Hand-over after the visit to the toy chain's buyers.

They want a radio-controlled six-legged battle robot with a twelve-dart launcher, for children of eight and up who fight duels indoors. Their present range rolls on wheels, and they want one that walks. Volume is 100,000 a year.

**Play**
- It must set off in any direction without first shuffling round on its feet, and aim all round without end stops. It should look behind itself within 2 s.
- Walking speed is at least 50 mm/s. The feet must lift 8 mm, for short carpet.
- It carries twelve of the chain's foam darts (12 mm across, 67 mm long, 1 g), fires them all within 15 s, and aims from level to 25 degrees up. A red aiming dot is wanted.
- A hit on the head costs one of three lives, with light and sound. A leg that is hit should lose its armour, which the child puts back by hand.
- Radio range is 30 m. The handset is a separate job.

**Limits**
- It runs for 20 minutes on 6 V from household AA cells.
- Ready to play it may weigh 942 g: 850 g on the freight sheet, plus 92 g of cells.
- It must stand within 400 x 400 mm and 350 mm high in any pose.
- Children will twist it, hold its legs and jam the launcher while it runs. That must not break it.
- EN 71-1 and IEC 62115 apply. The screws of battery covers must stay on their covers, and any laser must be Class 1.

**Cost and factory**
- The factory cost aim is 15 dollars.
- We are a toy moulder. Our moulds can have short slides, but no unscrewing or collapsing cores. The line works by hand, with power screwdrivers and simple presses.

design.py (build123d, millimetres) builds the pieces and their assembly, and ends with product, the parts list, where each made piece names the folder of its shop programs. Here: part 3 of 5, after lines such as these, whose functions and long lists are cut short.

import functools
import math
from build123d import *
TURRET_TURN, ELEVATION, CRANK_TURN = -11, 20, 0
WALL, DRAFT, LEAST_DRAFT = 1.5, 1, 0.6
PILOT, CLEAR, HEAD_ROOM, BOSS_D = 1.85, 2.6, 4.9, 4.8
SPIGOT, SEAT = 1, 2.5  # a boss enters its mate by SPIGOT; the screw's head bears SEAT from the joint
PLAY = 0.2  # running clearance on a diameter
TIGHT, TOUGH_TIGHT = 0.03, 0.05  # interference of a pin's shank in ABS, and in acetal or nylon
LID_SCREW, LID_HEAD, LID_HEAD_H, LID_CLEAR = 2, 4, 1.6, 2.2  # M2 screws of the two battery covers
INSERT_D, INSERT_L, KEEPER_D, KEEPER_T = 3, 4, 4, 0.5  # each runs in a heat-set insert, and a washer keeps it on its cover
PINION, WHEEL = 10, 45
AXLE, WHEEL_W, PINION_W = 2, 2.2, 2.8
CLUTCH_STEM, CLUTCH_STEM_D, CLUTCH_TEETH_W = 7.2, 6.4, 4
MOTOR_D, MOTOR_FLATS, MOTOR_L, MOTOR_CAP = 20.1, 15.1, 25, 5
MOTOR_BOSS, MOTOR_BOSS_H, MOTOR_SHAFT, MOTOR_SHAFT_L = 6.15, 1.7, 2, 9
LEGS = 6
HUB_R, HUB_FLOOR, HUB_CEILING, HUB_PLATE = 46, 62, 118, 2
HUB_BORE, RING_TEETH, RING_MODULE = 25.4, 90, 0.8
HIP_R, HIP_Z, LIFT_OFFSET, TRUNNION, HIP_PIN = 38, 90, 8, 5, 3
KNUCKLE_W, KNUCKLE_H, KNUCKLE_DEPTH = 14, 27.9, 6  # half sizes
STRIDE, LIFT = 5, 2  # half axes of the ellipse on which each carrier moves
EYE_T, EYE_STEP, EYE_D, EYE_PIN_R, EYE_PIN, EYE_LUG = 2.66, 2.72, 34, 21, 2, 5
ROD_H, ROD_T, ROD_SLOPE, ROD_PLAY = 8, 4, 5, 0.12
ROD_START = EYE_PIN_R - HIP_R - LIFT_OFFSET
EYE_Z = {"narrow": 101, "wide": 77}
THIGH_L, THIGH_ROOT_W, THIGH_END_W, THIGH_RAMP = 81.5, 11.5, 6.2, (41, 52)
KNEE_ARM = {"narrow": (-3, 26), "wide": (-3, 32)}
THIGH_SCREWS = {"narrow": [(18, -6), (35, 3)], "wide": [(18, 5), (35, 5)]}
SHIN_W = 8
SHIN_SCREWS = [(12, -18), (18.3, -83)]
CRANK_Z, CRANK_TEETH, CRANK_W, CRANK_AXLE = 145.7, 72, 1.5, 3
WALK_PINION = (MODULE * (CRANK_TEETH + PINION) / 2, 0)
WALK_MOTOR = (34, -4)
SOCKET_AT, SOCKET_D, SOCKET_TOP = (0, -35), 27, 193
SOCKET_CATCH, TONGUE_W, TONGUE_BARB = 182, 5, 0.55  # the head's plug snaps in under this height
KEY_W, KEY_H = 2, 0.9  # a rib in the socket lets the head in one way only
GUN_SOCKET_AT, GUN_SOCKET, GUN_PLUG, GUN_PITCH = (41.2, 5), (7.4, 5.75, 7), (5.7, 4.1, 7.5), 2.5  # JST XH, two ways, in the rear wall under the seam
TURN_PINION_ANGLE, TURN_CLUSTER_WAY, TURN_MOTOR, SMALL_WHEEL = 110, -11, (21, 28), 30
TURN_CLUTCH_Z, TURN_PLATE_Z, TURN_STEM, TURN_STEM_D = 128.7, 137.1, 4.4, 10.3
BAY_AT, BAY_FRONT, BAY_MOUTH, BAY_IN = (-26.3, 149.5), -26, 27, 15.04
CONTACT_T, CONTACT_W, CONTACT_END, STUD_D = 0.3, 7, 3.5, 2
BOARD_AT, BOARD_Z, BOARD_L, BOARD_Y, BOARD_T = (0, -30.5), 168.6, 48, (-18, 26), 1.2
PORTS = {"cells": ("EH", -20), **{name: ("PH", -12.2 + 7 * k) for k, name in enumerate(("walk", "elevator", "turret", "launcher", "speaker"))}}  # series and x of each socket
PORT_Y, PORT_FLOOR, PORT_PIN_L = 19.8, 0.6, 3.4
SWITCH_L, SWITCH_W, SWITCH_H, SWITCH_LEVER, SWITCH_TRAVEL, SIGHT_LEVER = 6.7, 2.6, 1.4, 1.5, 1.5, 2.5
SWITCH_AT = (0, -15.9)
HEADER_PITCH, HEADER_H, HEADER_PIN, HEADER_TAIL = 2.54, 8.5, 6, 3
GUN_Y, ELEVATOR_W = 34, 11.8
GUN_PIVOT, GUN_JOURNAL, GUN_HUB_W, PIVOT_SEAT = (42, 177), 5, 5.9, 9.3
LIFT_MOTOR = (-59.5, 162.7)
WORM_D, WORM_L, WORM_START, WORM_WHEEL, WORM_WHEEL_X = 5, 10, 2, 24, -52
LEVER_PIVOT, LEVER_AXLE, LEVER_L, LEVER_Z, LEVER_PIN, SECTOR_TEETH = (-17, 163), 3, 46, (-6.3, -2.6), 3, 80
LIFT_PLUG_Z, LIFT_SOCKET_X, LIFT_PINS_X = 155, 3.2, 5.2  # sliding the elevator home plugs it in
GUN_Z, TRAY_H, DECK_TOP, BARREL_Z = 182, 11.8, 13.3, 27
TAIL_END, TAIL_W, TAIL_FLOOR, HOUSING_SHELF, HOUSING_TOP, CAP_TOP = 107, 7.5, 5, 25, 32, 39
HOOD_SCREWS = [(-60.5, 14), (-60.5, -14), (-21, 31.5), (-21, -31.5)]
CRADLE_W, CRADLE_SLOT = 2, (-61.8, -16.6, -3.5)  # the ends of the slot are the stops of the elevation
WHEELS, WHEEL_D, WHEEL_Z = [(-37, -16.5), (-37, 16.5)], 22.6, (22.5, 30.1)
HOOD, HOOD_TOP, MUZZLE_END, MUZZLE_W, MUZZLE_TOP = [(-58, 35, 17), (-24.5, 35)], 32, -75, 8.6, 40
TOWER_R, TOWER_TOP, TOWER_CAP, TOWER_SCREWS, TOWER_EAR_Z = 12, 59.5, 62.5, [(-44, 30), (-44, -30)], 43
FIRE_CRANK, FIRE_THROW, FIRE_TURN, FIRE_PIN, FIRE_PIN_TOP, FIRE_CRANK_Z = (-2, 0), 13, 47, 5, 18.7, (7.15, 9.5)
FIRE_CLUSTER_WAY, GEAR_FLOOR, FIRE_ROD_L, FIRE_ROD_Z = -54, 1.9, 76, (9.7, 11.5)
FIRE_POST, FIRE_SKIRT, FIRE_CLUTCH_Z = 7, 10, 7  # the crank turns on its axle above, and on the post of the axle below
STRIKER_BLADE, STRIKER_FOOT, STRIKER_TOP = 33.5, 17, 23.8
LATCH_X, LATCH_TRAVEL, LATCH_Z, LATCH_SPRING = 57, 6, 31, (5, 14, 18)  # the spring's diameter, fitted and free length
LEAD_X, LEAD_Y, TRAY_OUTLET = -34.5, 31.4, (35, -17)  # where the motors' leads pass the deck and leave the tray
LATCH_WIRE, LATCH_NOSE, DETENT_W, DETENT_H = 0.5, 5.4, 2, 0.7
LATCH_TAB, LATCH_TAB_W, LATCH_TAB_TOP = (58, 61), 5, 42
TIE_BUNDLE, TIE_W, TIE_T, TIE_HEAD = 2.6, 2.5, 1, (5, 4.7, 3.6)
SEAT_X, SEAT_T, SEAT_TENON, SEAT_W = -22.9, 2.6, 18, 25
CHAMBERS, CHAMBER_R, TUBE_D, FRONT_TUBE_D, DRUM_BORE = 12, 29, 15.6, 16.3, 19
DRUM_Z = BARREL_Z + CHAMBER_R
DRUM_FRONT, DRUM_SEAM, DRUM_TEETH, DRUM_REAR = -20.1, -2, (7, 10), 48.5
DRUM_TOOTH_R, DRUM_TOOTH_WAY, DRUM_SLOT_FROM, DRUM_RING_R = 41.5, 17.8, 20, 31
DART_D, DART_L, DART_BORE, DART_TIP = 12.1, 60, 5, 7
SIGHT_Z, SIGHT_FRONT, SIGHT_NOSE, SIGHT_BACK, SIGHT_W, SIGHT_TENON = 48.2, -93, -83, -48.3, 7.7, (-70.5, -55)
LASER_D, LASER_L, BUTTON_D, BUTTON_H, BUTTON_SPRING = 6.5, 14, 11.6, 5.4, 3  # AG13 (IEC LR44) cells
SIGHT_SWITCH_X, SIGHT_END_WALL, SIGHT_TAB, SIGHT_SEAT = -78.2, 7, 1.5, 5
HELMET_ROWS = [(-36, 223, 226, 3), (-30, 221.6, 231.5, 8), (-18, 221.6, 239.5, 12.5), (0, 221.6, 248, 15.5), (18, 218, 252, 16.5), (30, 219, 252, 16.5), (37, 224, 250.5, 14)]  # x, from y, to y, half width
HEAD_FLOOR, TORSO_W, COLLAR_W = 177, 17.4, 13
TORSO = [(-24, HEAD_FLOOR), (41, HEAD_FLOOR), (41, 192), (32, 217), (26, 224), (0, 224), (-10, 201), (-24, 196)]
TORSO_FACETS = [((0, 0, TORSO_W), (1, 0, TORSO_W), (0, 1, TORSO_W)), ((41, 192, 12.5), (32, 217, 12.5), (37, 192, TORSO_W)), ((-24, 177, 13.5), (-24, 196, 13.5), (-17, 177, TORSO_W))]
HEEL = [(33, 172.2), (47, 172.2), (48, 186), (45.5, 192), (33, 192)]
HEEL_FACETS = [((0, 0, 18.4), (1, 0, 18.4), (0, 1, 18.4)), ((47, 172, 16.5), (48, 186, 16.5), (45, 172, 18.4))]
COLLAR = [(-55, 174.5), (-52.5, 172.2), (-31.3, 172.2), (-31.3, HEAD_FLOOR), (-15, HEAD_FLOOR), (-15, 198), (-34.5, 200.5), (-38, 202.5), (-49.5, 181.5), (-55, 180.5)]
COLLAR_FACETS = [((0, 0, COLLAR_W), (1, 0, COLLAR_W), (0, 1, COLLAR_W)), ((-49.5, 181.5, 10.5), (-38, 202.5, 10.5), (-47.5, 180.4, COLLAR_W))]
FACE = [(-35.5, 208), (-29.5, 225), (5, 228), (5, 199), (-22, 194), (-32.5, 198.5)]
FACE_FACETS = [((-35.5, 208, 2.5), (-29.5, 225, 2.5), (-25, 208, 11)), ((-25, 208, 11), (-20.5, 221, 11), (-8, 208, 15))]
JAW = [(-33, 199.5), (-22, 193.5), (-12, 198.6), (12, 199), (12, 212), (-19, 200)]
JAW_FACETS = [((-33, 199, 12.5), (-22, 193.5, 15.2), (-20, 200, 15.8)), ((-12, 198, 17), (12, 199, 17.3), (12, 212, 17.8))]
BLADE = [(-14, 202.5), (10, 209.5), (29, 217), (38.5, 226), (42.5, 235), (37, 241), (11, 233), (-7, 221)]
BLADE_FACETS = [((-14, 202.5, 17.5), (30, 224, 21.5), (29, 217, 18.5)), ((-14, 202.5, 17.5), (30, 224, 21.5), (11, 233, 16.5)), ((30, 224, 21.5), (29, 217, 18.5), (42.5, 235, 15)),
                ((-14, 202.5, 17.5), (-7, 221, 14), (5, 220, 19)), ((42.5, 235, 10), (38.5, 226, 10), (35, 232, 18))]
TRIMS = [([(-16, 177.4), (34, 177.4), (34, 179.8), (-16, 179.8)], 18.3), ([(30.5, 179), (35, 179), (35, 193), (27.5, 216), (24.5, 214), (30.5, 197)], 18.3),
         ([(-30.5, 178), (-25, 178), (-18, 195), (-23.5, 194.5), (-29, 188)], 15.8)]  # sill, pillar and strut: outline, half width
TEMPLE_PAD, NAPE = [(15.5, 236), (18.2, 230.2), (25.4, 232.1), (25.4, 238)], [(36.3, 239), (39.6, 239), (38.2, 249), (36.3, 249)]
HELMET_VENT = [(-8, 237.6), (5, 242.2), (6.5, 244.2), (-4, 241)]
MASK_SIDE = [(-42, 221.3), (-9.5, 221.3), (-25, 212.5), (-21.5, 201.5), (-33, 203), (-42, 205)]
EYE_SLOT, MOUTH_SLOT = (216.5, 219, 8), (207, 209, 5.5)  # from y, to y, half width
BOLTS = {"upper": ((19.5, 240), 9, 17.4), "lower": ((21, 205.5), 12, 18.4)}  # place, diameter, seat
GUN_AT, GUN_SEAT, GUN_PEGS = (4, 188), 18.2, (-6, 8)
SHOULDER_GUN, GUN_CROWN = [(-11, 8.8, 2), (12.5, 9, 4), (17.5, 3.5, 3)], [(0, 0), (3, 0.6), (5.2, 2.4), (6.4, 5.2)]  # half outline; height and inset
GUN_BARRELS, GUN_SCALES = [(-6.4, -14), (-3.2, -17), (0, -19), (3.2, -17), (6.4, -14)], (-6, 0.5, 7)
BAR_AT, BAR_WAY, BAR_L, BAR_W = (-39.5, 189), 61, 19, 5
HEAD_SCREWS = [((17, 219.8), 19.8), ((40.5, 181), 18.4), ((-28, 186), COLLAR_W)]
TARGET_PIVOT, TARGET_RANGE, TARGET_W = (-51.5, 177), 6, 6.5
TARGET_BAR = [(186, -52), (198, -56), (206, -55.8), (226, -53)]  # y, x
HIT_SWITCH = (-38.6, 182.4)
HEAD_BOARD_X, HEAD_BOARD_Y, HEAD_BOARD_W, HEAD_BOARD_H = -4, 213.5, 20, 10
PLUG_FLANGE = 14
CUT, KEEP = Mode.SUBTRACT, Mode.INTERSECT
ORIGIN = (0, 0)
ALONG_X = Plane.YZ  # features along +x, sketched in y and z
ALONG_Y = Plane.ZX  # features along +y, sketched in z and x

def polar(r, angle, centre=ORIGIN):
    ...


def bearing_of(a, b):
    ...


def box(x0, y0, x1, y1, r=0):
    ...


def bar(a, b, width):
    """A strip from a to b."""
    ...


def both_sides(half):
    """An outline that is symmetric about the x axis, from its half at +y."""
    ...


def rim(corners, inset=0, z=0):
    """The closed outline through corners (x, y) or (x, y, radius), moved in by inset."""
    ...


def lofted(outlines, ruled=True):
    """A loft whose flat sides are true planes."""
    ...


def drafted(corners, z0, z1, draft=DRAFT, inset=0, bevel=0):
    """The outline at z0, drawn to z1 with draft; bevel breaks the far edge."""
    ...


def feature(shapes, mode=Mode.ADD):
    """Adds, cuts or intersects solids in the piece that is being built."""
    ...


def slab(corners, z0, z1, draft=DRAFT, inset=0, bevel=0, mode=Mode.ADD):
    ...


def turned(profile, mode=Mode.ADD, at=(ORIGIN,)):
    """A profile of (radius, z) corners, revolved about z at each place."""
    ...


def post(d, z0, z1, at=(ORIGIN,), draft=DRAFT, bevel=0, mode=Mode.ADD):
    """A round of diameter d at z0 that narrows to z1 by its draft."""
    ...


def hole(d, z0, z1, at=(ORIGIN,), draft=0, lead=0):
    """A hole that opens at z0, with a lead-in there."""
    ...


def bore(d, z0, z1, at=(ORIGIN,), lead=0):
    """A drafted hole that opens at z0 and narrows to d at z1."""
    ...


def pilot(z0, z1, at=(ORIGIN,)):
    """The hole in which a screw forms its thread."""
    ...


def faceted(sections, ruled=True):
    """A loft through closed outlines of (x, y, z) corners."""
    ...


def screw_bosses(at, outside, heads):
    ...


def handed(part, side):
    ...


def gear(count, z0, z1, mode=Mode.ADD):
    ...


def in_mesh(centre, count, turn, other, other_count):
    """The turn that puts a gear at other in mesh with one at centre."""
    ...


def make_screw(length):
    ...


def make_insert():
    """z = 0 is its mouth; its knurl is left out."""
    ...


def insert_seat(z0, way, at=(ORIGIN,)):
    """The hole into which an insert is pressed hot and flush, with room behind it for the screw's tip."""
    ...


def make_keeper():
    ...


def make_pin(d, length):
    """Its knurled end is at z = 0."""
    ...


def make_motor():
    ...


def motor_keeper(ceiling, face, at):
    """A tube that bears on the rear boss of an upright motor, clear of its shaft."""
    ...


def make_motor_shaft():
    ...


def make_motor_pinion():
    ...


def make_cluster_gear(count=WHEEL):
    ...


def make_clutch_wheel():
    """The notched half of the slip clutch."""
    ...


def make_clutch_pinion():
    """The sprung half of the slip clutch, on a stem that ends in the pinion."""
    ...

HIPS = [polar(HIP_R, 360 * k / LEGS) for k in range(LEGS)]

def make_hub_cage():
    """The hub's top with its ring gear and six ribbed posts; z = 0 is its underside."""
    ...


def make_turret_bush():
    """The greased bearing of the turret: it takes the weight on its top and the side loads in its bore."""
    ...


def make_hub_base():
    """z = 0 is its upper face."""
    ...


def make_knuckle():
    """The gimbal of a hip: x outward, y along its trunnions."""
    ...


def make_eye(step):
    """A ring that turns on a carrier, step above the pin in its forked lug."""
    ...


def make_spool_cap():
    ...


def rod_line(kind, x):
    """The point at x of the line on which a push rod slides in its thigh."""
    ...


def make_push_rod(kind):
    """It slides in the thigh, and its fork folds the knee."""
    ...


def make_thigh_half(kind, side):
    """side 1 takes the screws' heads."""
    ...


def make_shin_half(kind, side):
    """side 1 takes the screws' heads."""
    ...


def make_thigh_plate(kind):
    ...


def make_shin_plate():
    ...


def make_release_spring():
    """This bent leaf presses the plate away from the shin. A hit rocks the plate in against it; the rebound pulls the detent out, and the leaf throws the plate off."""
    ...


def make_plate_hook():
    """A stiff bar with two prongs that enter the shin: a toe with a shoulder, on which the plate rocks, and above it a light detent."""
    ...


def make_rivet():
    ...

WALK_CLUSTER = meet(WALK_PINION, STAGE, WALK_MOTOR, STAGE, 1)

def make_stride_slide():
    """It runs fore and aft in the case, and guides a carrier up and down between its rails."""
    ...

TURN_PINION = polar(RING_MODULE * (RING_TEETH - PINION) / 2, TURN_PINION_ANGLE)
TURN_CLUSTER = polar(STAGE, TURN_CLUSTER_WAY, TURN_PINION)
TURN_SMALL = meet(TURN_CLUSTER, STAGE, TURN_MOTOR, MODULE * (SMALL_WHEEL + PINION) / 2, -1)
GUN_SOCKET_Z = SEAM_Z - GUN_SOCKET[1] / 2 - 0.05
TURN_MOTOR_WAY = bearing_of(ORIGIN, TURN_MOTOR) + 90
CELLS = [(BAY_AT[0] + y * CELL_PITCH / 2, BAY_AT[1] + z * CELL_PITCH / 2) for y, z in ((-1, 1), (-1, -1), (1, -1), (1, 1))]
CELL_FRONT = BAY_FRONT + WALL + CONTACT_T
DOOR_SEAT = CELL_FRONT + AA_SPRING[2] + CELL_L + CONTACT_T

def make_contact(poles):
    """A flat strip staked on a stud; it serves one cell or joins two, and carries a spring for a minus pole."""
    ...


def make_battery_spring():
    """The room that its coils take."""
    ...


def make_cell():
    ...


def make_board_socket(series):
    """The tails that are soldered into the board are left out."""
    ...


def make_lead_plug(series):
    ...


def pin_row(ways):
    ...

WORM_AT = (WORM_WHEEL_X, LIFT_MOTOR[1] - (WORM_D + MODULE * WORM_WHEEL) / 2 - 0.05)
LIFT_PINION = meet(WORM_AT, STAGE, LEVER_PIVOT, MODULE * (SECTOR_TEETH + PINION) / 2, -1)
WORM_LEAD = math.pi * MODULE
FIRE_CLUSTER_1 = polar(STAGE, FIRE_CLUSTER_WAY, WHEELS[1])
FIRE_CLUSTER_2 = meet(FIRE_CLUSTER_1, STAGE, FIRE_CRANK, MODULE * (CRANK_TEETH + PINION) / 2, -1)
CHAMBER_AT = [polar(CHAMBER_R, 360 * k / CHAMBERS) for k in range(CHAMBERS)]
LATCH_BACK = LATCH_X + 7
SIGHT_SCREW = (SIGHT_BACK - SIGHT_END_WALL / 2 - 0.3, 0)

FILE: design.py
def make_wheel_hood():
    """It covers the launch wheels, carries their motors, and runs out into the muzzle."""
    hood = both_sides(HOOD)
    with BuildPart() as cover:
        slab(hood, DECK_TOP, HOOD_TOP, bevel=0.8)
        slab(box(MUZZLE_END, -MUZZLE_W, -50, MUZZLE_W), DECK_TOP, MUZZLE_TOP, LEAST_DRAFT, inset=-0.2, bevel=3)
        slab(box(-52, -MUZZLE_W, HOOD[1][0] - 0.1, MUZZLE_W), HOOD_TOP - 1, HOOD_TOP + 3.6, LEAST_DRAFT, inset=0.3, bevel=1.5)
        post(6, DECK_TOP, DECK_TOP + WALL, HOOD_SCREWS, draft=0)
        slab(both_sides([(-26, 34), (-21, 34)]), DECK_TOP, DECK_TOP + WALL, 0)
        post(BOSS_D + 0.4, HOOD_TOP - 1, TOWER_EAR_Z, TOWER_SCREWS)
        for x, y in WHEELS:
            slab(box(x - 5, y + math.copysign(MOTOR_FLATS / 2, y), x + 5, y + math.copysign(MOTOR_FLATS / 2 + 1.3, y)), HOOD_TOP, HOOD_TOP + 3, LEAST_DRAFT)  # keeps the motor from turning
        slab(hood, DECK_TOP, HOOD_TOP - WALL, inset=WALL, mode=CUT)
        for _, y in WHEELS:  # the leads rise in a closed duct beside each wheel, and reach the motor above the roof
            x, hand = LEAD_X, math.copysign(1, y)
            slab(box(x - 3.3, hand * (LEAD_Y - 3.1), x + 3.3, hand * (LEAD_Y + 2.7)), HOOD_TOP - WALL, DECK_TOP, LEAST_DRAFT)
            slab(box(x - 1.9, hand * (LEAD_Y - 1.7), x + 1.9, hand * (LEAD_Y + 1.4)), HOOD_TOP, DECK_TOP, LEAST_DRAFT, mode=CUT)
            slab(box(x - 1.4, y + hand * (MOTOR_FLATS / 2 - 0.2), x + 1.4, y + hand * (MOTOR_FLATS / 2 + 2)), HOOD_TOP + 3, HOOD_TOP, LEAST_DRAFT, mode=CUT)
        slab(box(-30, -26, -18, 26), DECK_TOP, HOOD_TOP - WALL, mode=CUT)
        slab(box(MUZZLE_END - 3, -MUZZLE_W, -50, MUZZLE_W), DECK_TOP, MUZZLE_TOP - WALL, LEAST_DRAFT, inset=WALL - 0.2, bevel=2.2, mode=CUT)
        slab(box(-54, -MUZZLE_W, -20, MUZZLE_W), HOOD_TOP - WALL, HOOD_TOP + 2.1, LEAST_DRAFT, inset=WALL + 0.3, bevel=0.8, mode=CUT)
        with Locations(ALONG_Y):
            slab([(10, -80), (28.5, -80), (28.5, -72.2), (16, -71.8, 9), (16, -58.6), (10, -58.6)], -10, 10, 0, mode=CUT)  # the chin under the muzzle
        for y0, y1 in ((-1.55, 1.55), (2.5, 3.5), (-3.5, -2.5)):  # the sight snaps in between two springy strips
            slab(box(SIGHT_TENON[0] - 0.1, y0, SIGHT_TENON[1] + 0.1, y1), MUZZLE_TOP, MUZZLE_TOP - WALL, 0, mode=CUT)
        for way in (1, -1):  # these ledges back the drum's seat and hold its shoulders down
            ledge = [(-25.5, MUZZLE_W), (SEAT_X - 0.05, MUZZLE_W), (SEAT_X - 0.05, SEAT_W - 2.7), (DRUM_FRONT - 0.5, SEAT_W - 2.7), (DRUM_FRONT - 0.5, SEAT_W + 0.5), (-25.5, SEAT_W + 0.5)]
            slab([(x, way * y) for x, y in ledge], HOOD_TOP - WALL, HOOD_TOP, 0)
        hole(MOTOR_BOSS + 0.1, HOOD_TOP, HOOD_TOP - WALL, WHEELS)
        hole(CLEAR, DECK_TOP, DECK_TOP + WALL, HOOD_SCREWS)
        pilot(TOWER_EAR_Z, HOOD_TOP, TOWER_SCREWS)
    return cover.part


def make_motor_towers():
    x, y = WHEELS[1]
    bridge = box(x - 9, -y, x + 9, y)
    with BuildPart() as towers:
        post(2 * TOWER_R + 0.4, HOOD_TOP, TOWER_TOP, WHEELS, draft=0.9, bevel=1.6)
        turned([(0, TOWER_TOP), (8.8, TOWER_TOP), (8.7, TOWER_CAP, 2.6), (0, TOWER_CAP)], at=WHEELS)
        slab(bridge, HOOD_TOP, TOWER_TOP - 4, bevel=1)
        for ear in TOWER_SCREWS:
            way = bearing_of(ear, (x, math.copysign(y, ear[1])))
            post(5.8, TOWER_EAR_Z, TOWER_EAR_Z + WALL, [ear], draft=0)
            slab(bar(ear, polar(6, way, ear), 5.8), TOWER_EAR_Z, TOWER_EAR_Z + WALL, 0)
            slab(bar(polar(2.8, way, ear), polar(6, way, ear), 6), TOWER_EAR_Z, HOOD_TOP, LEAST_DRAFT)
        for hand in (1, -1):  # a hood over the leads of each motor
            slab(box(LEAD_X - 3.2, hand * (y + 9), LEAD_X + 3.2, hand * (LEAD_Y + 2.4)), HOOD_TOP, HOOD_TOP + 4.5, bevel=0.6)
            slab(box(LEAD_X - 1.9, hand * (y + 8), LEAD_X + 1.9, hand * (LEAD_Y + 1.2)), HOOD_TOP, HOOD_TOP + 3.2, mode=CUT)
        post(2 * (TOWER_R - WALL) + 0.4, HOOD_TOP, TOWER_TOP - 1.2, WHEELS, draft=0.9, bevel=1, mode=CUT)
        post(14.8, TOWER_TOP - 1.2, TOWER_CAP - 1.3, WHEELS, bevel=0.6, mode=CUT)
        slab(bridge, HOOD_TOP, TOWER_TOP - 4 - WALL, inset=WALL, mode=CUT)
        slab(box(x - 15, -MUZZLE_W, x + 15, MUZZLE_W), HOOD_TOP, HOOD_TOP + 3.8, LEAST_DRAFT, mode=CUT)
        motor_keeper(TOWER_CAP - 1, HOOD_TOP, WHEELS)
        hole(CLEAR, TOWER_EAR_Z, TOWER_EAR_Z + WALL, TOWER_SCREWS)
    return towers.part


def make_launch_wheel():
    """Wheel, spindle and pinion in one; z = 0 is the pinion's end."""
    low, high = (z - GEAR_FLOOR for z in WHEEL_Z)
    r = WHEEL_D / 2
    with BuildPart() as wheel:
        turned([(0, 3), (CLUTCH_STEM_D / 2 - 0.05, 3), (CLUTCH_STEM_D / 2 + 0.15, low), (r - 0.08, low), (r, high), (r - 1.3, high), (r - 1.45, low + WALL), (2.6, low + WALL), (2.5, high), (0, high)])
        gear(PINION, 0, 3)
        hole(AXLE + 0.15, 0, 10, lead=0.3)
        hole(AXLE + 0.1, 10, low + 0.5, draft=1)
        hole(MOTOR_SHAFT - TOUGH_TIGHT, high, low + 0.5, lead=0.3)
    return wheel.part


def make_fire_crank():
    """Its pin works the striker's rod, and once a turn moves the drum on by a tooth."""
    low, high = FIRE_CRANK_Z
    with BuildPart() as crank:
        gear(CRANK_TEETH, low, high)
        post(FIRE_SKIRT, low, GEAR_FLOOR, draft=LEAST_DRAFT)
        bore(FIRE_POST, GEAR_FLOOR, low, lead=0.2)
        post(FIRE_PIN, high, FIRE_PIN_TOP, [(FIRE_THROW, 0)], draft=LEAST_DRAFT, bevel=0.2)
        hole(2.4, low, FIRE_PIN_TOP - WALL, [(FIRE_THROW, 0)], draft=LEAST_DRAFT)
        hole(CRANK_AXLE + 0.15, low, high, lead=0.3)
    return crank.part


def make_striker_rod():
    low, high = FIRE_ROD_Z
    with BuildPart() as rod:
        slab(bar(ORIGIN, (FIRE_ROD_L, 0), 4), low, high, 0)
        post(FIRE_PIN + 2.8, low, high, draft=0)
        post(6, low, high, [(FIRE_ROD_L, 0)], draft=0)
        hole(FIRE_PIN + 0.15, low, high)
        hole(3.15, low, high, [(FIRE_ROD_L, 0)])
    return rod.part


def make_striker():
    """Its blade enters the slot of the lowest chamber and pushes the dart between the wheels."""
    w, floor, over = TAIL_W - WALL - 0.1, TAIL_FLOOR + WALL + 0.1, FIRE_ROD_Z[1] + 0.3
    with BuildPart() as striker:
        for end in (over, HOUSING_SHELF - 0.2):
            slab(box(-3, -w, 17, w, 1), STRIKER_FOOT, end, LEAST_DRAFT)
        slab(box(4, -w, 17, w, 1), over, floor, LEAST_DRAFT, inset=0.1)
        slab(box(-3, -w, 17, w, 1), HOUSING_SHELF, over + WALL, LEAST_DRAFT, inset=WALL, mode=CUT)
        slab(box(4, -w, 17, w, 1), floor, over, LEAST_DRAFT, inset=WALL, mode=CUT)
        slab(box(-STRIKER_BLADE, -1.2, -2, 1.2), STRIKER_FOOT, STRIKER_TOP, LEAST_DRAFT)
        post(3, over, floor + 1, draft=0, bevel=0.3)
    return striker.part


def make_drum_latch():
    """Its nose carries the drum's ring in the groove, and its wedge clicks into a notch at each chamber. A thumb draws it back; the drum then slides off its seat and lifts out."""
    nose, groove = DRUM_REAR + WALL + 0.05, DRUM_Z - LATCH_Z
    band = ALONG_X * Pos(0, DRUM_Z) * Solid.revolve(Plane.XZ * Face(rim(box(groove - 1.7, nose - 1, groove + 1.7, LATCH_X + 1))), 360, Axis.Z)
    outline = both_sides([(nose - DETENT_H, 0.05), (nose, DETENT_W / 2), (nose, LATCH_NOSE - 0.6), (nose + 0.6, LATCH_NOSE), (LATCH_X + 1, LATCH_NOSE)])
    with BuildPart() as latch:
        for end in (HOUSING_SHELF + WALL + 0.1, LATCH_Z + 3.1):
            slab(box(LATCH_X, -5.6, LATCH_BACK, 5.6), LATCH_Z, end, LEAST_DRAFT)
        slab(box(LATCH_X, -5.6, LATCH_BACK, 5.6), HOUSING_SHELF + WALL + 0.1, LATCH_Z + 1.6, LEAST_DRAFT, inset=WALL, mode=CUT)
        feature(band & drafted(outline, LATCH_Z - 3, LATCH_Z + 3, 0))
        slab(box(LATCH_TAB[0], -LATCH_TAB_W / 2, LATCH_TAB[1], LATCH_TAB_W / 2), LATCH_Z + 3.1, LATCH_TAB_TOP, bevel=0.5)
        slab(box(LATCH_BACK - 1, -1.3, LATCH_BACK + 3, 1.3), LATCH_Z - 1.3, LATCH_Z + 1.3, 0)
    return latch.part


def make_latch_spring():
    """The room that its coils take."""
    d, fitted, _ = LATCH_SPRING
    with BuildPart() as spring:
        turned([(d / 2 - LATCH_WIRE, 0), (d / 2, 0), (d / 2, fitted), (d / 2 - LATCH_WIRE, fitted)])
    return spring.part


def make_drum_seat():
    """The ring on which the drum turns; z runs rearward, y up from the drum's axis."""
    deck, shoulder = DECK_TOP - DRUM_Z, HOOD_TOP - WALL - 0.05 - DRUM_Z
    half = [(SEAT_W, deck + 4), (SEAT_W, shoulder), (SEAT_W - 3, shoulder), (DRUM_BORE + 1.5, 0)]
    with BuildPart() as seat:
        slab(half + [(-x, y) for x, y in reversed(half)], 0, SEAT_T, 0)
        post(2 * DRUM_BORE + 4, 0, SEAT_T, draft=0)
        for x in (SEAT_TENON, -SEAT_TENON):
            slab(box(x - 4, deck, x + 4, deck + 4), 0, SEAT_T, 0)
        post(2 * DRUM_BORE - 2 * PLAY, SEAT_T, SEAT_T + 3, draft=0, bevel=0.4)
        hole(2 * DRUM_BORE - 3.4, 0, SEAT_T + 3, draft=1)
        hole(DART_D + 1.5, 0, SEAT_T, [(0, -CHAMBER_R)])
    return seat.part


def tubes(z0, z1, d, draft):
    post(d, z0, z1, CHAMBER_AT, draft)
    turned([(CHAMBER_R - 2.6, z0), (CHAMBER_R + 1, z0), (CHAMBER_R + 0.7, z1), (CHAMBER_R - 2.3, z1)])


def make_drum_front():
    """z is the launcher's x; chamber 0 lies on x."""
    with BuildPart() as front:
        post(2 * CHAMBER_R + TUBE_D + 1.4, DRUM_FRONT, DRUM_FRONT + WALL, draft=0)
        tubes(DRUM_FRONT + WALL, DRUM_SEAM, FRONT_TUBE_D, LEAST_DRAFT)
        hole(2 * DRUM_BORE, DRUM_FRONT, DRUM_FRONT + WALL, lead=0.4)
        hole(DART_D + 1.5, DRUM_FRONT, DRUM_SEAM, CHAMBER_AT, draft=LEAST_DRAFT)
    return front.part

def make_drum():
    """Twelve slotted chambers inside a ring of saw teeth."""
    z0, z1 = DRUM_TEETH
    with BuildPart() as drum:
        tubes(z0, DRUM_SEAM, TUBE_D, LEAST_DRAFT)
        tubes(z0, DRUM_REAR, TUBE_D, 0.7)
        with PolarLocations(0, CHAMBERS, DRUM_TOOTH_WAY):
            slab([polar(30.5, 0), polar(DRUM_TOOTH_R, 0), (*polar(DRUM_TOOTH_R + 0.4, 10), 6), polar(36, 17), polar(34, 14)], z0, z1, 0)
        hole(DART_D + 0.9, DRUM_SEAM, DRUM_REAR, CHAMBER_AT, draft=0.72)  # the taper grips the tail of the dart
        with PolarLocations(CHAMBER_R + 3.2, CHAMBERS), Locations(ALONG_X):
            slab([(-2.8, DRUM_SLOT_FROM), (2.8, DRUM_SLOT_FROM), (3.2, DRUM_REAR - 5), (5.6, DRUM_REAR), (-5.6, DRUM_REAR), (-3.2, DRUM_REAR - 5)], 0, 6, 0, mode=CUT)
    return drum.part


def make_drum_ring():
    """It backs the darts; the latch runs in its groove, which has a notch behind each chamber."""
    groove, z = DRUM_Z - LATCH_Z, DRUM_REAR
    with BuildPart() as ring:
        turned([(DRUM_BORE + 1.5, z), (DRUM_RING_R, z), (DRUM_RING_R, z + WALL), (groove + 3.6, z + WALL), (groove + 3.2, z + 3.2), (groove + 2, z + 3.2), (groove + 1.8, z + WALL),
                (groove - 1.8, z + WALL), (groove - 2, z + 3.2), (groove - 3.2, z + 3.2), (DRUM_BORE + 1.5, z + WALL)])
        with PolarLocations(groove, CHAMBERS), Locations(ALONG_X):
            slab([(-DETENT_W / 2 - 0.05, z + WALL), (0, z + WALL - DETENT_H), (DETENT_W / 2 + 0.05, z + WALL)], -1.76, 1.76, 0, mode=CUT)
    return ring.part


def make_dart():
    with BuildPart() as dart:
        turned([(DART_BORE / 2, 0), (DART_D / 2, 0), (DART_D / 2, DART_L), (DART_BORE / 2, DART_L)])
    return dart.part


def make_dart_tip():
    with BuildPart() as tip:
        turned([(0, DART_TIP), (5.8, DART_TIP, 3.5), (5.8, 0), (DART_BORE / 2 - 0.02, 0), (DART_BORE / 2 - 0.08, -4), (1.3, -4), (1.2, 3.5), (0, 3.5)])
    return tip.part


def make_sight_half(side):
    """side -1 is the cover of the cells: with its screw undone, it slides back until its tab is out of the nose, and lifts off."""
    w, room = SIGHT_W, BUTTON_D / 2 + 0.2
    with BuildPart() as half:
        slab(box(SIGHT_NOSE, -w - 0.4, SIGHT_BACK, w + 0.4), 0, w, bevel=3)
        slab(box(-80, -1.5, -56, 1.5), w - 1, w + 0.4, 0)
        with Locations(ALONG_X):
            post(10, SIGHT_NOSE + 1, SIGHT_FRONT + WALL if side > 0 else SIGHT_NOSE - SIGHT_TAB, draft=0)
        slab(box(-100, -20, -40, 20), 0, -10, 0, mode=CUT)
        slab(box(SIGHT_NOSE + WALL, -room - 0.1, SIGHT_BACK - SIGHT_END_WALL, room + 0.1), 0, room, LEAST_DRAFT, bevel=2.6, mode=CUT)
        with Locations(ALONG_X):
            hole(LASER_D + (0.05 if side > 0 else 0.3), SIGHT_FRONT, SIGHT_NOSE + 2)
        for way in (1, -1):
            slab(box(SIGHT_BACK - SIGHT_END_WALL + WALL, way * 3.5, SIGHT_BACK - WALL, way * room), 0, 4.6, bevel=0.8, mode=CUT)
        if side > 0:
            slab(box(SIGHT_SWITCH_X - SWITCH_L / 2, room - 1.5, SIGHT_SWITCH_X + SWITCH_L / 2, w - 0.7), 0, SWITCH_H, 0, inset=-0.05, mode=CUT)
            slab(box(SIGHT_SWITCH_X - 1.8, room, SIGHT_SWITCH_X + 1.8, w + 1), 0, SWITCH_H - 0.1, 0, mode=CUT)
            insert_seat(0, 1, [SIGHT_SCREW])
            x, y = sum(SIGHT_TENON) / 2, MUZZLE_TOP - WALL - SIGHT_Z
            feature(ALONG_X * drafted(both_sides([(y, 1.5), (y - 0.45, 2), (y - 1.9, 1.4)]), x - 2, x + 2, 0))  # barbs
            slab(box(SIGHT_TENON[0], MUZZLE_TOP - SIGHT_Z - 4, SIGHT_TENON[1], -w - 0.45), -1.5, 1.5, 0)
            slab(box(SIGHT_TENON[0], -w - 1, SIGHT_TENON[1], -w), 0, 1.5, 0)
        else:
            bore(KEEPER_D + 0.2, 0, SIGHT_SEAT - WALL, [SIGHT_SCREW])  # the screw backs out this far, and stays on the cover
            hole(LID_CLEAR, 0, SIGHT_SEAT, [SIGHT_SCREW])
            bore(LID_HEAD + 0.3, w, SIGHT_SEAT, [SIGHT_SCREW])
    return handed(half.part, side)


def make_cable_tie():
    r, (length, width, height) = TIE_BUNDLE / 2, TIE_HEAD
    with BuildPart() as tie:
        post(2 * (r + TIE_T), 0, TIE_W, draft=0)
        slab(box(r, -length / 2, r + height, length / 2, 0.8), 0, width, 0)
        hole(2 * r, 0, TIE_W)
    return tie.part


def make_sight_nose():
    """The fluted cap over the laser, under whose rim the cover of the cells hooks; z from its front."""
    length = SIGHT_NOSE - SIGHT_FRONT
    with BuildPart() as nose:
        post(13.2, length, 0, bevel=0.8)
        with PolarLocations(6.4, 16):
            slab(box(-0.5, -0.6, 0.6, 0.6), length, 1.2)
        hole(10.4, length, WALL, draft=LEAST_DRAFT)
        hole(3, 0, WALL)
    return nose.part


def make_laser():
    with BuildPart() as laser:
        post(LASER_D, 0, LASER_L, draft=0, bevel=0.3)
        hole(3, 0, 1)
    return laser.part


def make_button_cell():
    with BuildPart() as cell:
        turned([(0, 0), (4.5, 0), (4.5, 0.4), (BUTTON_D / 2, 0.6), (BUTTON_D / 2, BUTTON_H, 0.4), (0, BUTTON_H)])
    return cell.part


def make_cell_spring():
    """The room that its coils take."""
    with BuildPart() as spring:
        turned([(2.6, 0), (3.1, 0), (2, BUTTON_SPRING), (1.5, BUTTON_SPRING)])
    return spring.part


# ================================================================ head
def cut_to_facets(outline, facets, wall=0, low=0):
    """The outline, drawn along z with draft and trimmed by planes through three points each; wall moves all faces in."""
    solid = drafted(outline, low, 26, inset=wall)
    for a, b, c in facets:
        normal = (Vector(b) - Vector(a)).cross(Vector(c) - Vector(a)).normalized()
        normal *= math.copysign(1, normal.Z)
        solid = solid.split(Plane(Vector(a) - normal * wall, z_dir=normal), Keep.BOTTOM)
    return solid


def helmet(wall):
    rows = HELMET_ROWS if not wall else [*HELMET_ROWS[1:-1], (HELMET_ROWS[-1][0] - wall, 223, 250.8, 14.5)]
    sections = []
    for k, (x, low, top, w) in enumerate(rows):
        low, top, w = low + wall, top - wall * 1.15, w - wall * 1.05
        lean = 0.08 if k == 0 else -0.08 if k == len(rows) - 1 else 0
        h = top - low
        sections.append([(x + lean * z, y, z) for y, z in ((top, 0), (top - 0.06 * h, 0.45 * w), (top - 0.3 * h, 0.88 * w), (low + 0.3 * h, w), (low + 0.05 * h, 0.8 * w), (low, 0))])
    return faceted(sections, ruled=False)


def make_head_shell(side):
    """side -1 takes the screws' heads."""
    masses = [(TORSO, TORSO_FACETS), (HEEL, HEEL_FACETS), (COLLAR, COLLAR_FACETS), (FACE, FACE_FACETS), (BLADE, BLADE_FACETS)]
    gun = [(GUN_AT[0] + x, GUN_AT[1] + y, r) for x, y, r in both_sides(SHOULDER_GUN)]
    collar_bar = bar(polar(BAR_L / 2, BAR_WAY, BAR_AT), polar(-BAR_L / 2, BAR_WAY, BAR_AT), BAR_W)
    with BuildPart() as shell:
        feature(helmet(0))
        for outline, facets in [*masses, (JAW, JAW_FACETS)]:
            feature(cut_to_facets(outline, facets))
        for outline, w in TRIMS:
            slab(outline, COLLAR_W - 1, w, bevel=0.6)
        slab(gun, TORSO_W - 1, GUN_SEAT, 0, inset=-1)
        slab(collar_bar, COLLAR_W - 1.5, COLLAR_W + 0.6, 0, inset=-1)
        for at, d, seat in BOLTS.values():
            post(d + 3.2, seat - 8, seat, [at], draft=5)
        for k in range(5):  # ribs down the back of the neck
            x, y = 39.5 - 1.6 * k, 195.5 + 4.4 * k
            slab(bar((x + 0.55, y - 1.5), (x - 0.55, y + 1.5), 2.4), 0, 12, bevel=0.6)
        for x, y in ((-16, 240.4), (-10, 243.7), (-4, 246.4), (13, 251.1), (19, 251.9)):  # studs of the crest
            slab(bar((x - 2, y - 0.9), (x + 2, y + 0.3), 2.2), 0, 2.5, 0)
        slab(NAPE, 0, 8, bevel=0.8)
        feature(cut_to_facets(TEMPLE_PAD, BLADE_FACETS[1:2], -0.6, 12))
        at, d, seat = BOLTS["upper"]
        bore(d + 0.2, 22, seat, [at])
        feature(drafted(HELMET_VENT, 20, 0) - helmet(0.5), CUT)
        feature(helmet(WALL), CUT)
        for outline, facets in masses:
            feature(cut_to_facets(outline, facets, WALL), CUT)
        slab([(-30.5, 196.5), (-25, 196.5), (-25, 200), (-30.5, 201)], 0, 10, mode=CUT)  # the collar opens into the face
        slab(box(-22, 194, -15, 198), 0, 12.6, mode=CUT)
        slab([(-21.5, 181), (-13, 181), (-17.5, 190.5)], 10, 20, 0, mode=CUT)  # window beside the gun
        slab([(-17, 213.5), (-10, 217.5), (-13.5, 207.5)], 9, 20, 0, mode=CUT)  # cheek vent
        slab(box(-40, EYE_SLOT[0], -25, EYE_SLOT[1]), 0, EYE_SLOT[2] - 2, mode=CUT)
        slab([(-53.3, 175), (-49, 175), (-44, 183), (-44, 187.5), (-52.72, 187.5), (-52.72, 180), (-53.3, 179)], 0, 2.3, 0, mode=CUT)  # the target stands here
        feature(drafted(box(-56, 172, -48.6, 182), COLLAR_W, 2.3) & cut_to_facets(COLLAR, COLLAR_FACETS, WALL / 2))
        bore(2.6, 2.3, 7.6, [TARGET_PIVOT])
        pins = [(HIT_SWITCH[0], HIT_SWITCH[1] + way * 3.25) for way in (1, -1)]
        post(3.6, COLLAR_W - 1, 2.95, pins)
        post(1.9, 2.95, 0.3, pins, draft=0, bevel=0.2)
        slab(box(-PLUG_FLANGE - 1.5, SOCKET_TOP - 1.3, PLUG_FLANGE + 1.5, SOCKET_TOP + 3), TORSO_W - 1, PLUG_FLANGE - 2.5, LEAST_DRAFT)  # grooved ledge for the plug
        slab(box(-PLUG_FLANGE, SOCKET_TOP + 0.05, PLUG_FLANGE, SOCKET_TOP + 0.05 + WALL), 0, PLUG_FLANGE + 0.05, 0, inset=-0.05, mode=CUT)
        board = box(HEAD_BOARD_X - BOARD_T, HEAD_BOARD_Y - HEAD_BOARD_H / 2, HEAD_BOARD_X, HEAD_BOARD_Y + HEAD_BOARD_H / 2)
        feature(drafted(board, 20, HEAD_BOARD_W / 2 - 1.5, LEAST_DRAFT, inset=-1.4) & cut_to_facets(BLADE, BLADE_FACETS, WALL / 2))
        slab(board, 0, HEAD_BOARD_W / 2 + 0.05, 0, inset=-0.05, mode=CUT)
        with Locations(ALONG_Y):
            hole(SOCKET_D + 4.2, HEAD_FLOOR - 1, HEAD_FLOOR + WALL + 0.4)
            hole(SOCKET_D + 0.3, SOCKET_TOP - 2, SOCKET_TOP + 0.05)
        for at, outside in HEAD_SCREWS:
            screw_bosses([at], outside, side < 0)
        pegs = [at for at, _, _ in BOLTS.values()] + [(GUN_AT[0] + x, GUN_AT[1]) for x in GUN_PEGS] + [polar(way * 5, BAR_WAY, BAR_AT) for way in (1, -1)]
        hole(2.1, 20, COLLAR_W - 2, pegs)
    return handed(shell.part, side)


def visor(wall):
    half = cut_to_facets(FACE, FACE_FACETS, wall)
    return half + mirror(half, Plane.XY)


def make_mask():
    with BuildPart() as mask:
        feature(visor(-1.45))
        slab(MASK_SIDE, -20, 20, 0, mode=KEEP)
        feature(visor(-0.05), CUT)
        with Locations(ALONG_X):
            for y0, y1, w in (EYE_SLOT, MOUTH_SLOT):
                slab(box(y0, -w, y1, w), -42, -20, LEAST_DRAFT, inset=-0.15, mode=CUT)
    return mask.part


def make_eye_lens():
    y0, y1, w = EYE_SLOT
    with BuildPart() as lens:
        feature(visor(-1.25))
        with Locations(ALONG_X):
            slab(box(y0, -w, y1, w), -42, -20, LEAST_DRAFT, inset=-0.1, mode=KEEP)
        feature(visor(-0.05), CUT)
    return lens.part


def make_shoulder_gun():
    def form(wall):
        return lofted([rim(both_sides(SHOULDER_GUN), inset + wall * (1 - z / 12), z * (1 - wall / GUN_CROWN[-1][0])) for z, inset in GUN_CROWN])

    with BuildPart() as gun:
        feature(form(0))
        for x in GUN_SCALES:
            feature(drafted([(x - 1, 10), (x + 3, 3), (x + 3, -3), (x - 1, -10), (x + 0.4, -10), (x + 4.4, -3), (x + 4.4, 3), (x + 0.4, 10)], 7, 0, LEAST_DRAFT) - form(0.6), CUT)
        for y, reach in GUN_BARRELS:
            slab([(x, v + y) for x, v in both_sides([(reach, 0.8), (reach + 3, 1.1), (-8, 1.1)])], 0, 4.6 - abs(y) / 4, 1, bevel=0.4)
        feature(form(1.8), CUT)
        post(2, 5.4, -2.4, [(x, 0) for x in GUN_PEGS], draft=0, bevel=0.2)
    return gun.part


def make_head_bolt(which):
    r = BOLTS[which][1] / 2
    with BuildPart() as bolt:
        turned([(0, -3), (1, -3), (1, 0), (r, 0), (r - 0.1, 1.3), (r * 0.62, 2.6), (r * 0.5, 2.6), (r * 0.45, 2.1), (r * 0.3, 2.1), (r * 0.22, 2.8), (0, 2.8)])
    return bolt.part


def make_collar_bar():
    with BuildPart() as strip:
        slab(both_sides([(-BAR_L / 2, 1), (1.8 - BAR_L / 2, BAR_W / 2), (BAR_L / 2 - 1.8, BAR_W / 2), (BAR_L / 2, 1)]), 0, 1.8, 0, bevel=0.7)
        post(2, 0, -2, [(5, 0), (-5, 0)], draft=0, bevel=0.2)
    return strip.part


def make_target():
    """Two bars with the aiming disc between them; a hit rocks it back against the switch."""
    px, py = TARGET_PIVOT

    def strip(rows, z, half):
        return faceted([[(x - d, y, z - half + 0.1), (x, y, z - half), (x + d, y, z - half + 0.1), (x + d, y, z + half - 0.1), (x, y, z + half), (x - d, y, z + half - 0.1)] for y, x, d in rows])

    with BuildPart() as target:
        feature(strip([(py - 1.2, px, 1.2), (187, px, 1.2)], 0, 2.1))
        feature(faceted([[(px, y, -1.5), (px + d, y, -1.3), (px + d, y, 1.3), (px, y, 1.5)] for y, d in ((py + 1, 1.3), (184, 3.4), (187.4, 0.8))]))  # rib
        post(2.5, -5.5, 5.5, [TARGET_PIVOT], draft=0)
        feature(strip([(184.5, px - 0.3, 1.4), (188, px - 1, 1.4)], 0, TARGET_W + 1))
        for z in (TARGET_W, -TARGET_W):
            feature(strip([(y, x, 1.4) for y, x in TARGET_BAR], z, 1.1))
            feature(strip([(187.5, -52.5, 2), (191, -53.7, 4.6), (198, -56, 4), (202, -55.9, 1.6)], z * 1.2, 0.8))
        with Locations(ALONG_X):
            post(2 * TARGET_W - 1, -55.3, -53.8, [(215, 0)], draft=0)
            hole(7, -55.3, -54.9, [(215, 0)])
            post(2.6, px, HIT_SWITCH[0] - 5.9, [(HIT_SWITCH[1] + 1.5, 0)], draft=1)
    return target.part


PLUG_FOOT, PLUG_TOP, PLUG_R = BOARD_Z + BOARD_T + HEADER_H, SOCKET_TOP + 0.05 + WALL, SOCKET_D / 2 - 1.55


def plug_hollow():
    """The plug's bore, and the open ways over its two barbs."""
    depth = PLUG_TOP - PLUG_FOOT - WALL
    cone = Pos(0, 0, PLUG_FOOT + WALL) * Solid.make_cone(PLUG_R - 1.8, PLUG_R - 1.6, depth)
    notch = drafted(box(-16, -TONGUE_W / 2 - 1.2, 16, TONGUE_W / 2 + 1.2), PLUG_TOP, PLUG_TOP - WALL)
    ways = [drafted(box(way * (PLUG_R - 0.55), -TONGUE_W / 2 - 0.35, way * 15, TONGUE_W / 2 + 0.35), PLUG_TOP - WALL, SOCKET_CATCH - 0.5, LEAST_DRAFT) for way in (1, -1)]
    backing = drafted(box(-KEY_W / 2 - 1.7, PLUG_R - KEY_H - 1.8, KEY_W / 2 + 1.7, PLUG_R), PLUG_FOOT, PLUG_TOP, LEAST_DRAFT)
    return cone + notch + ways - drafted(pin_row(3), PLUG_FOOT, PLUG_FOOT + HEADER_PITCH + 1, 0, inset=-0.5) - (backing - notch)


def make_head_plug():
    """It is held between the head's shells, and its two tongues snap into the turret's socket; z above the floor."""
    foot, top, r = PLUG_FOOT, PLUG_TOP, PLUG_R
    barb = [(r - 0.6, SOCKET_CATCH), (r - 0.1, SOCKET_CATCH), (r - 0.1 + TONGUE_BARB, SOCKET_CATCH - 0.5), (r - 0.3, SOCKET_CATCH - 2.8), (r - 0.6, SOCKET_CATCH - 2.8)]
    with BuildPart() as plug:
        slab(box(-PLUG_FLANGE, -PLUG_FLANGE, PLUG_FLANGE, PLUG_FLANGE), top, top - WALL, 0)
        post(2 * r, top - WALL, foot, draft=LEAST_DRAFT, bevel=0.5)
        feature(plug_hollow(), CUT)
        feature(Solid.revolve(Plane.XZ * Face(rim(barb)), 360, Axis.Z) & drafted(box(-SOCKET_D, -TONGUE_W / 2, SOCKET_D, TONGUE_W / 2), foot, top, 0))
        with PolarLocations(0, 2):
            slab(box(r - 2.9, -TONGUE_W / 2, r - 1.95, TONGUE_W / 2), foot, foot + WALL, 0, mode=CUT)
            for way in (1, -1):
                slab(box(r - 2.9, way * (TONGUE_W / 2 - 0.1), r + 1, way * (TONGUE_W / 2 + 1.1)), foot, top - 4, LEAST_DRAFT, mode=CUT)
        slab(box(-KEY_W / 2, r - KEY_H, KEY_W / 2, r + 1), foot, top - WALL, LEAST_DRAFT, inset=-0.25, mode=CUT)  # keyway
        slab(pin_row(3), foot + WALL, foot + HEADER_PITCH + 1, inset=-1.3)
        slab(pin_row(3), foot, foot + HEADER_PITCH, 0, inset=-0.03, mode=CUT)
        slab(pin_row(3), foot, foot + HEADER_PITCH + 1, 0, inset=0.6, mode=CUT)
    return plug.part


def make_head_board():
    with BuildPart() as board:
        slab(box(-HEAD_BOARD_W / 2, -HEAD_BOARD_H / 2, HEAD_BOARD_W / 2, HEAD_BOARD_H / 2, 1), 0, BOARD_T, 0)
    return board.part


def make_hit_switch():
    with BuildPart() as switch:
        slab(box(-6.4, -1.5, 6.4, 5), -2.9, 2.9, 0)
        with GridLocations(5.08, 0, 3, 1):
            slab(box(-0.25, -5, 0.25, -1.5), -0.6, 0.6, 0)
        hole(2, -2.9, 2.9, [(-3.25, 0), (3.25, 0)])
        with Locations(ALONG_Y):
            hole(1.7, 5, 2.8, [(0, 1.5)])
    return switch.part


def make_hit_plunger():
    with BuildPart() as plunger:
        with Locations(ALONG_Y):
            post(1.6, 3.8, 5.9, [(0, 1.5)], draft=0, bevel=0.3)
    return plunger.part


# ================================================================ where everything stands
SIDE = Rot(90, 0, 0)  # a piece drawn in side view: x along, y up, z to the left
FLIP = Rot(180, 0, 0)
TURRET = Rot(0, 0, TURRET_TURN)
WALK = TURRET * Pos(0, 0, CRANK_Z) * Rot(0, 0, 180) * SIDE
KINDS = ["wide", "narrow"] * (LEGS // 2)


def spot(frame, x=0, y=0, z=0):
    return list((frame * Pos(x, y, z)).position)


def way_of(frame, x=0, y=0, z=0):
    return list((frame * Pos(x, y, z)).position - frame.position)


def place(frame, at, z=0, turn=0):
    return frame * Pos(at[0], at[1], z) * Rot(0, 0, turn)


# walking drive
STROKE = (STRIDE * math.cos(math.radians(CRANK_TURN)), LIFT * math.sin(math.radians(CRANK_TURN)))
UPPER_SLIDE, LOWER_SLIDE = WALK * Pos(STROKE[0], 0), WALK * Pos(-STROKE[0], 0) * Rot(0, 180, 0)
UPPER_CARRIER, LOWER_CARRIER = UPPER_SLIDE * Pos(0, STROKE[1]), LOWER_SLIDE * Pos(0, -STROKE[1])
SPOOL = {kind: carrier * Pos(0, EYE_Z[kind] - CRANK_Z) * Rot(-90, 0, 0) for kind, carrier in (("narrow", UPPER_CARRIER), ("wide", LOWER_CARRIER))}


def train(frame, first, centres, wheels):
    """The frames of a clutch that is turned by first, and of the gears behind it up to the motor's shaft; wheels: the teeth that mesh with each next pinion."""
    turns = [first]
    for at, following, count in zip(centres, centres[1:], wheels):
        turns.append(in_mesh(at, count, turns[-1], following, PINION))
    return [place(frame, at, 0, turn) for at, turn in zip(centres, turns)]


WALK_WHEELS, TURN_WHEELS = (WHEEL, WHEEL), (WHEEL, WHEEL, SMALL_WHEEL)
WALK_GEARS = train(WALK, in_mesh(ORIGIN, CRANK_TEETH, CRANK_TURN, WALK_PINION, PINION), (WALK_PINION, WALK_CLUSTER, WALK_MOTOR), WALK_WHEELS)

# turret
TURN_GEARS = train(TURRET, TURN_PINION_ANGLE - RING_TEETH * (TURN_PINION_ANGLE + TURRET_TURN) / PINION, (TURN_PINION, TURN_CLUSTER, TURN_SMALL, TURN_MOTOR), TURN_WHEELS)
TURN_MOTOR_AT = place(TURRET, TURN_MOTOR, TURN_PLATE_Z + WALL, TURN_MOTOR_WAY) * FLIP
BAY = TURRET * Pos(BAY_FRONT, *BAY_AT) * ALONG_X.location
BOARD = place(TURRET, BOARD_AT, BOARD_Z)
POWER_SWITCH = place(BOARD, SWITCH_AT, BOARD_T)
SUPPLY_PORT, *LEAD_PORTS = (place(BOARD, (x, PORT_Y), BOARD_T) for _, x in PORTS.values())
CELL_SEATS = [TURRET * Pos(DOOR_SEAT - CONTACT_T if k % 2 else CELL_FRONT, *at) * Rot(0, -90 if k % 2 else 90, 0) for k, at in enumerate(CELLS)]  # behind each minus pole
DOOR_AXIS = TURRET * Pos(0, *BAY_AT) * Rot(0, 90, 0)
LAUNCHER_SOCKET = TURRET * Pos(*GUN_SOCKET_AT, GUN_SOCKET_Z) * ALONG_X.location
LAUNCHER_PLUG = LAUNCHER_SOCKET * Pos(0, 0, 2)

# elevator and launcher
LIFTER = TURRET * Pos(0, GUN_Y) * SIDE
GUN = TURRET * Pos(GUN_PIVOT[0], GUN_Y, GUN_PIVOT[1]) * Rot(0, ELEVATION, 0) * Pos(-GUN_PIVOT[0], 0, GUN_Z - GUN_PIVOT[1])
SLOT_OFFSET = (GUN_Z + CRADLE_SLOT[2] - GUN_PIVOT[1]) + math.dist(GUN_PIVOT, LEVER_PIVOT) * math.cos(math.radians(bearing_of(LEVER_PIVOT, GUN_PIVOT) - 90 + ELEVATION))
LEVER_TURN = 90 - ELEVATION + math.degrees(math.acos(SLOT_OFFSET / LEVER_L))
LEVER = place(LIFTER, LEVER_PIVOT, 0, LEVER_TURN)
LIFT_FIRST = in_mesh(LEVER_PIVOT, SECTOR_TEETH, LEVER_TURN, LIFT_PINION, PINION)
LIFT_SECOND = in_mesh(LIFT_PINION, WHEEL, LIFT_FIRST, WORM_AT, PINION)
LIFT_GEARS = [place(LIFTER, LIFT_PINION, 0, LIFT_FIRST), place(LIFTER, WORM_AT, 0, LIFT_SECOND)]
LIFT_SOCKET = TURRET * Pos(LIFT_SOCKET_X - HEADER_H, GUN_Y, LIFT_PLUG_Z) * Rot(0, 90, 0)
LIFT_PINS = TURRET * Pos(LIFT_PINS_X, GUN_Y, LIFT_PLUG_Z) * Rot(0, 90, 0)
LIFT_MOTOR_AT = LIFTER * Pos(*LIFT_MOTOR) * Rot(0, 90, 0)
WORM_TURN = 90 + WORM_WHEEL * (LIFT_SECOND - 90) - 360 * (WORM_WHEEL_X - LIFT_MOTOR[0] - WORM_START - 1) / WORM_LEAD
WORM = LIFT_MOTOR_AT * Rot(0, 0, WORM_TURN)
FIRE_FIRST = in_mesh(FIRE_CRANK, CRANK_TEETH, FIRE_TURN, FIRE_CLUSTER_2, PINION)
FIRE_SECOND = in_mesh(FIRE_CLUSTER_2, WHEEL, FIRE_FIRST, FIRE_CLUSTER_1, PINION)
FIRE_GEARS = [place(GUN, FIRE_CLUSTER_2, FIRE_CLUTCH_Z, FIRE_FIRST), place(GUN, FIRE_CLUSTER_1, GEAR_FLOOR, FIRE_SECOND)]
LAUNCH_WHEELS = [place(GUN, at, GEAR_FLOOR, in_mesh(FIRE_CLUSTER_1, WHEEL, FIRE_SECOND, WHEELS[1], PINION)) for at in WHEELS]
FIRE_PIN_AT = polar(FIRE_THROW, FIRE_TURN, FIRE_CRANK)
STRIKER_AT = (FIRE_PIN_AT[0] + math.sqrt(FIRE_ROD_L ** 2 - FIRE_PIN_AT[1] ** 2), 0)
DRUM = GUN * Pos(0, 0, DRUM_Z) * Rot(0, 90, 0)
DARTS = [place(DRUM, at, DRUM_REAR) * FLIP for at in CHAMBER_AT]
SIGHT = GUN * Pos(0, 0, SIGHT_Z) * SIDE
SIGHT_AXIS = SIGHT * Rot(0, 90, 0)
BUTTONS_FROM = SIGHT_FRONT + WALL + LASER_L + BUTTON_SPRING
SIGHT_SWITCH = SIGHT * Pos(SIGHT_SWITCH_X, SIGHT_W - 0.7 - SWITCH_W / 2, SWITCH_H) * FLIP
SIGHT_BOLT = place(SIGHT, SIGHT_SCREW) * FLIP

# head
HEAD = TURRET * Pos(*SOCKET_AT) * SIDE
HEAD_SIDES = [Location(), FLIP]
HIT = place(HEAD, HIT_SWITCH, 0, 90)
HEAD_BOARD = HEAD * Pos(HEAD_BOARD_X, HEAD_BOARD_Y) * Rot(0, -90, 0)


def leg_frames(k):
    """Eye, knuckle, thigh, rod and shin of leg k, as its carrier sets them."""
    kind = KINDS[k]
    centre = SPOOL[kind].position
    sweep = bearing_of((centre.X, centre.Y), HIPS[k])
    pin = (EYE_PIN_R - LIFT_OFFSET - math.dist((centre.X, centre.Y), HIPS[k]), centre.Z - HIP_Z)
    rest, slope = rod_line(kind, ROD_START), math.radians(ROD_SLOPE)
    across = rest[1] * math.cos(slope) - rest[0] * math.sin(slope)
    along = -math.sqrt(pin[0] ** 2 + pin[1] ** 2 - across ** 2)
    push = along - rest[0] * math.cos(slope) - rest[1] * math.sin(slope)
    lift = bearing_of(ORIGIN, pin) - bearing_of(ORIGIN, (along, across)) - ROD_SLOPE
    arm = KNEE_ARM[kind]
    knee = math.degrees(math.acos((arm[0] + push * math.cos(slope)) / math.hypot(*arm))) - bearing_of(ORIGIN, arm)
    knuckle = Pos(*HIPS[k], HIP_Z) * Rot(0, 0, sweep) * SIDE
    thigh = place(knuckle, (LIFT_OFFSET, 0), 0, lift)
    return dict(eye=Pos(centre) * Rot(0, 0, sweep), knuckle=knuckle, thigh=thigh, rod=place(thigh, polar(push, ROD_SLOPE)), shin=place(thigh, (THIGH_L, 0), 0, knee))


LEG = [leg_frames(k) for k in range(LEGS)]
WIDE, NARROW = LEG[0::2], LEG[1::2]


if __name__ == "__main__":
    screw, short_screw = make_screw(8), make_screw(6)
    cluster, motor, motor_shaft, motor_pinion = make_cluster_gear(), make_motor(), make_motor_shaft(), make_motor_pinion()
    clutch_wheel, clutch_pinion = make_clutch_wheel(), make_clutch_pinion()
    knuckle, middle_eye, outer_eye, cap, slide, rivet = make_knuckle(), make_eye(0), make_eye(EYE_STEP), make_spool_cap(), make_stride_slide(), make_rivet()
    shin_plate, release_spring, plate_hook = make_shin_plate(), make_release_spring(), make_plate_hook()
    thigh = {(kind, side): make_thigh_half(kind, side) for kind in EYE_Z for side in (1, -1)}
    shin = {(kind, side): make_shin_half(kind, side) for kind in EYE_Z for side in (1, -1)}
    rod = {kind: make_push_rod(kind) for kind in EYE_Z}
    thigh_plate = {kind: make_thigh_plate(kind) for kind in EYE_Z}
    bridge, terminal, cell, dart, dart_tip, wheel = make_contact(2), make_contact(1), make_cell(), make_dart(), make_dart_tip(), make_launch_wheel()
    shoulder_gun, collar_bar, button, cell_spring, battery_spring = make_shoulder_gun(), make_collar_bar(), make_button_cell(), make_cell_spring(), make_battery_spring()
    insert, keeper, board_socket, lead_plug = make_insert(), make_keeper(), make_board_socket("PH"), make_lead_plug("PH")
    bolt = {which: make_head_bolt(which) for which in BOLTS}
    assembly = Compound(children=[
        Pos(0, 0, HUB_CEILING) * make_hub_cage(),  # Hub cage-1
        Pos(0, 0, HUB_CEILING) * make_turret_bush(),  # Turret bush-1
        Pos(0, 0, HUB_FLOOR) * make_hub_base(),  # Hub base-1
        *[leg["knuckle"] * knuckle for leg in LEG],  # Knuckle
        *[leg["knuckle"] * Pos(LIFT_OFFSET, 0, KNUCKLE_W) * FLIP * make_pin(HIP_PIN, 2 * KNUCKLE_W) for leg in LEG],  # Hip pin
        *[leg["eye"] * outer_eye for leg in LEG[:2]],  # Outer eye
        *[leg["eye"] * middle_eye for leg in LEG[2:4]],  # Middle eye
        *[leg["eye"] * FLIP * outer_eye for leg in LEG[4:]],  # Outer eye
        *[leg["eye"] * Pos(EYE_PIN_R, -EYE_LUG) * SIDE * FLIP * make_pin(EYE_PIN, 2 * EYE_LUG) for leg in LEG],  # Eye pin
        *[leg["thigh"] * thigh["wide", 1] for leg in WIDE],  # Wide thigh right
        *[leg["thigh"] * thigh["wide", -1] for leg in WIDE],  # Wide thigh left
        *[leg["thigh"] * thigh["narrow", 1] for leg in NARROW],  # Narrow thigh right
        *[leg["thigh"] * thigh["narrow", -1] for leg in NARROW],  # Narrow thigh left
        *[leg["rod"] * Pos(0, 0, -ROD_T / 2) * rod["wide"] for leg in WIDE],  # Wide push rod
        *[leg["rod"] * Pos(0, 0, -ROD_T / 2) * rod["narrow"] for leg in NARROW],  # Narrow push rod
        *[leg["thigh"] * thigh_plate["wide"] for leg in WIDE],  # Wide thigh plate
        *[leg["thigh"] * thigh_plate["narrow"] for leg in NARROW],  # Narrow thigh plate
        *[leg["shin"] * shin["wide", 1] for leg in WIDE],  # Tall shin right

        *[leg["shin"] * shin["wide", -1] for leg in WIDE],  # Tall shin left
        *[leg["shin"] * shin["narrow", 1] for leg in NARROW],  # Short shin right
        *[leg["shin"] * shin["narrow", -1] for leg in NARROW],  # Short shin left
        *[leg["shin"] * shin_plate for leg in LEG],  # Shin plate
        *[leg["shin"] * release_spring for leg in LEG],  # Release spring
        *[leg["shin"] * plate_hook for leg in LEG],  # Plate hook
        *[place(leg["shin"], at, SHIN_W + 0.5) * rivet for leg, kind in zip(LEG, KINDS) for at in (ORIGIN, KNEE_ARM[kind])],  # Knee rivet
        *[place(leg["thigh"], at, SEAT) * screw for leg, kind in zip(LEG, KINDS) for at in THIGH_SCREWS[kind]],  # Thigh screw
        *[place(leg["shin"], at, SEAT) * screw for leg in LEG for at in SHIN_SCREWS],  # Shin screw
